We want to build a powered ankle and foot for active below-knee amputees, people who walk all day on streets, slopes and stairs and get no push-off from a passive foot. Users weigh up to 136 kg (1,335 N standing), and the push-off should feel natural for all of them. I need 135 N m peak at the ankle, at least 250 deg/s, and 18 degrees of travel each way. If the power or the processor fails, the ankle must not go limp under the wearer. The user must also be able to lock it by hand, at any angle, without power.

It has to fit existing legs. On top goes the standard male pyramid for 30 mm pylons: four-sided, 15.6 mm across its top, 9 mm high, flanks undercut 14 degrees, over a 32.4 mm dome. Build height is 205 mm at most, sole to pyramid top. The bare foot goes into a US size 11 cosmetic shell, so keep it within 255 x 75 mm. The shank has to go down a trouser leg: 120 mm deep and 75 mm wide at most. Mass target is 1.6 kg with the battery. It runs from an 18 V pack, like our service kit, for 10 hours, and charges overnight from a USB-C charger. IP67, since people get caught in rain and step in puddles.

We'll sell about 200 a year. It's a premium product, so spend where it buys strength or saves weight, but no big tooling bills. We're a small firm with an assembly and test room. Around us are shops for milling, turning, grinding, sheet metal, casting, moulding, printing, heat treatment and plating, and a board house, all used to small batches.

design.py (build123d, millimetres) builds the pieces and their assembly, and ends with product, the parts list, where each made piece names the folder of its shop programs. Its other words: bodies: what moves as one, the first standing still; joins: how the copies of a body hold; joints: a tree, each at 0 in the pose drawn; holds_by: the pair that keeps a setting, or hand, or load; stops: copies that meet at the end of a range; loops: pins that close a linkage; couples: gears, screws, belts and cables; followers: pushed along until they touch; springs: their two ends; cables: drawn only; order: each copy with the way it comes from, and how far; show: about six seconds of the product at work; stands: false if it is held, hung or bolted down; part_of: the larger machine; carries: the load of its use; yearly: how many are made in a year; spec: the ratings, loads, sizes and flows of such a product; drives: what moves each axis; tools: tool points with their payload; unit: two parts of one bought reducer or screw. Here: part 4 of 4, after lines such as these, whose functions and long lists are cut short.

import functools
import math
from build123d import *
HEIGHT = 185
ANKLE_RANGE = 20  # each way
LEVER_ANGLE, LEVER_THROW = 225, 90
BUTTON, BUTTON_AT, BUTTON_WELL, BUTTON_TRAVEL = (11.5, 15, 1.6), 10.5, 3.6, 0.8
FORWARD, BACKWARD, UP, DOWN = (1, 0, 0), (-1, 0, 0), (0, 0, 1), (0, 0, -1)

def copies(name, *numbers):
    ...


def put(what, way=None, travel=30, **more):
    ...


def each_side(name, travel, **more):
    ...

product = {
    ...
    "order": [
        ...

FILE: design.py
        put(copies("Lid screw", 1, 2, 3, 4), FORWARD, 55), put("Sensor board-1", FORWARD, 20), put(copies("Sensor screw", 1, 2), FORWARD, 20), put("Sensor cap-1", FORWARD, 20),
        # the actuator lies beside the frame on its leads' loops while the lid is screwed on and the plugs go in
        put(copies("Sensor plug", 1, 2, 3), path=[[0, 0, -4.5], [45, 0, 0]]),
        put("@actuator", FORWARD, 45), *each_side("Trunnion screw", 25), put("@cover", FORWARD, 55), put(copies("Cover screw", 1, 2), BACKWARD, 50),
        put("Lock lever-1", UP, 15), put("Lever screw-1", UP, 15), put("Back gasket-1", BACKWARD, 15), put("@battery", BACKWARD, 20), put("Hood-1", BACKWARD, 40),
        put(copies("Hood screw", 1, 2), BACKWARD, 35), put("Port cover-1", BACKWARD, 15), put("Perch screw-1", DOWN, 40),
        put("@foot", DOWN, 45), put("Ankle circlip-2", (0, 1, 0), 12), put("Pin circlip-2", (0, 1, 0), 8), put("Ankle shaft-1", (0, -1, 0), 60), put("Rod pin-1", (0, -1, 0), 60),
        put("Ankle circlip-1", (0, -1, 0), 12), put("Pin circlip-1", (0, -1, 0), 8),
    ],
    "show": [{"move": {"power": BUTTON_TRAVEL}, "seconds": 0.3}, {"move": {"power": 0}, "seconds": 0.2}, {"move": {"ankle": -8}, "seconds": 0.6}, {"move": {"ankle": 18}, "seconds": 1.5},
             {"move": {"ankle": -ANKLE_RANGE}, "seconds": 0.9}, {"move": {"ankle": 6}, "seconds": 0.8}, {"move": {"ankle": 0}, "seconds": 0.5},
             {"move": {"lock": LEVER_THROW}, "seconds": 0.7}, {"move": {"lock": 0}, "seconds": 0.5}],
    "stands": False,  # it is worn: the pylon holds it by the pyramid
    "part_of": "below-knee prosthesis",
    "carries": [{"on": ["Pyramid-1"], "newtons": 1335}],
    "spec": {"grams": 1600, "size": [None, None, HEIGHT], "volts": 18, "ip": 67, "run_hours": 10, "loads": [{"joint": "ankle", "newton_metres": 135}]},
}
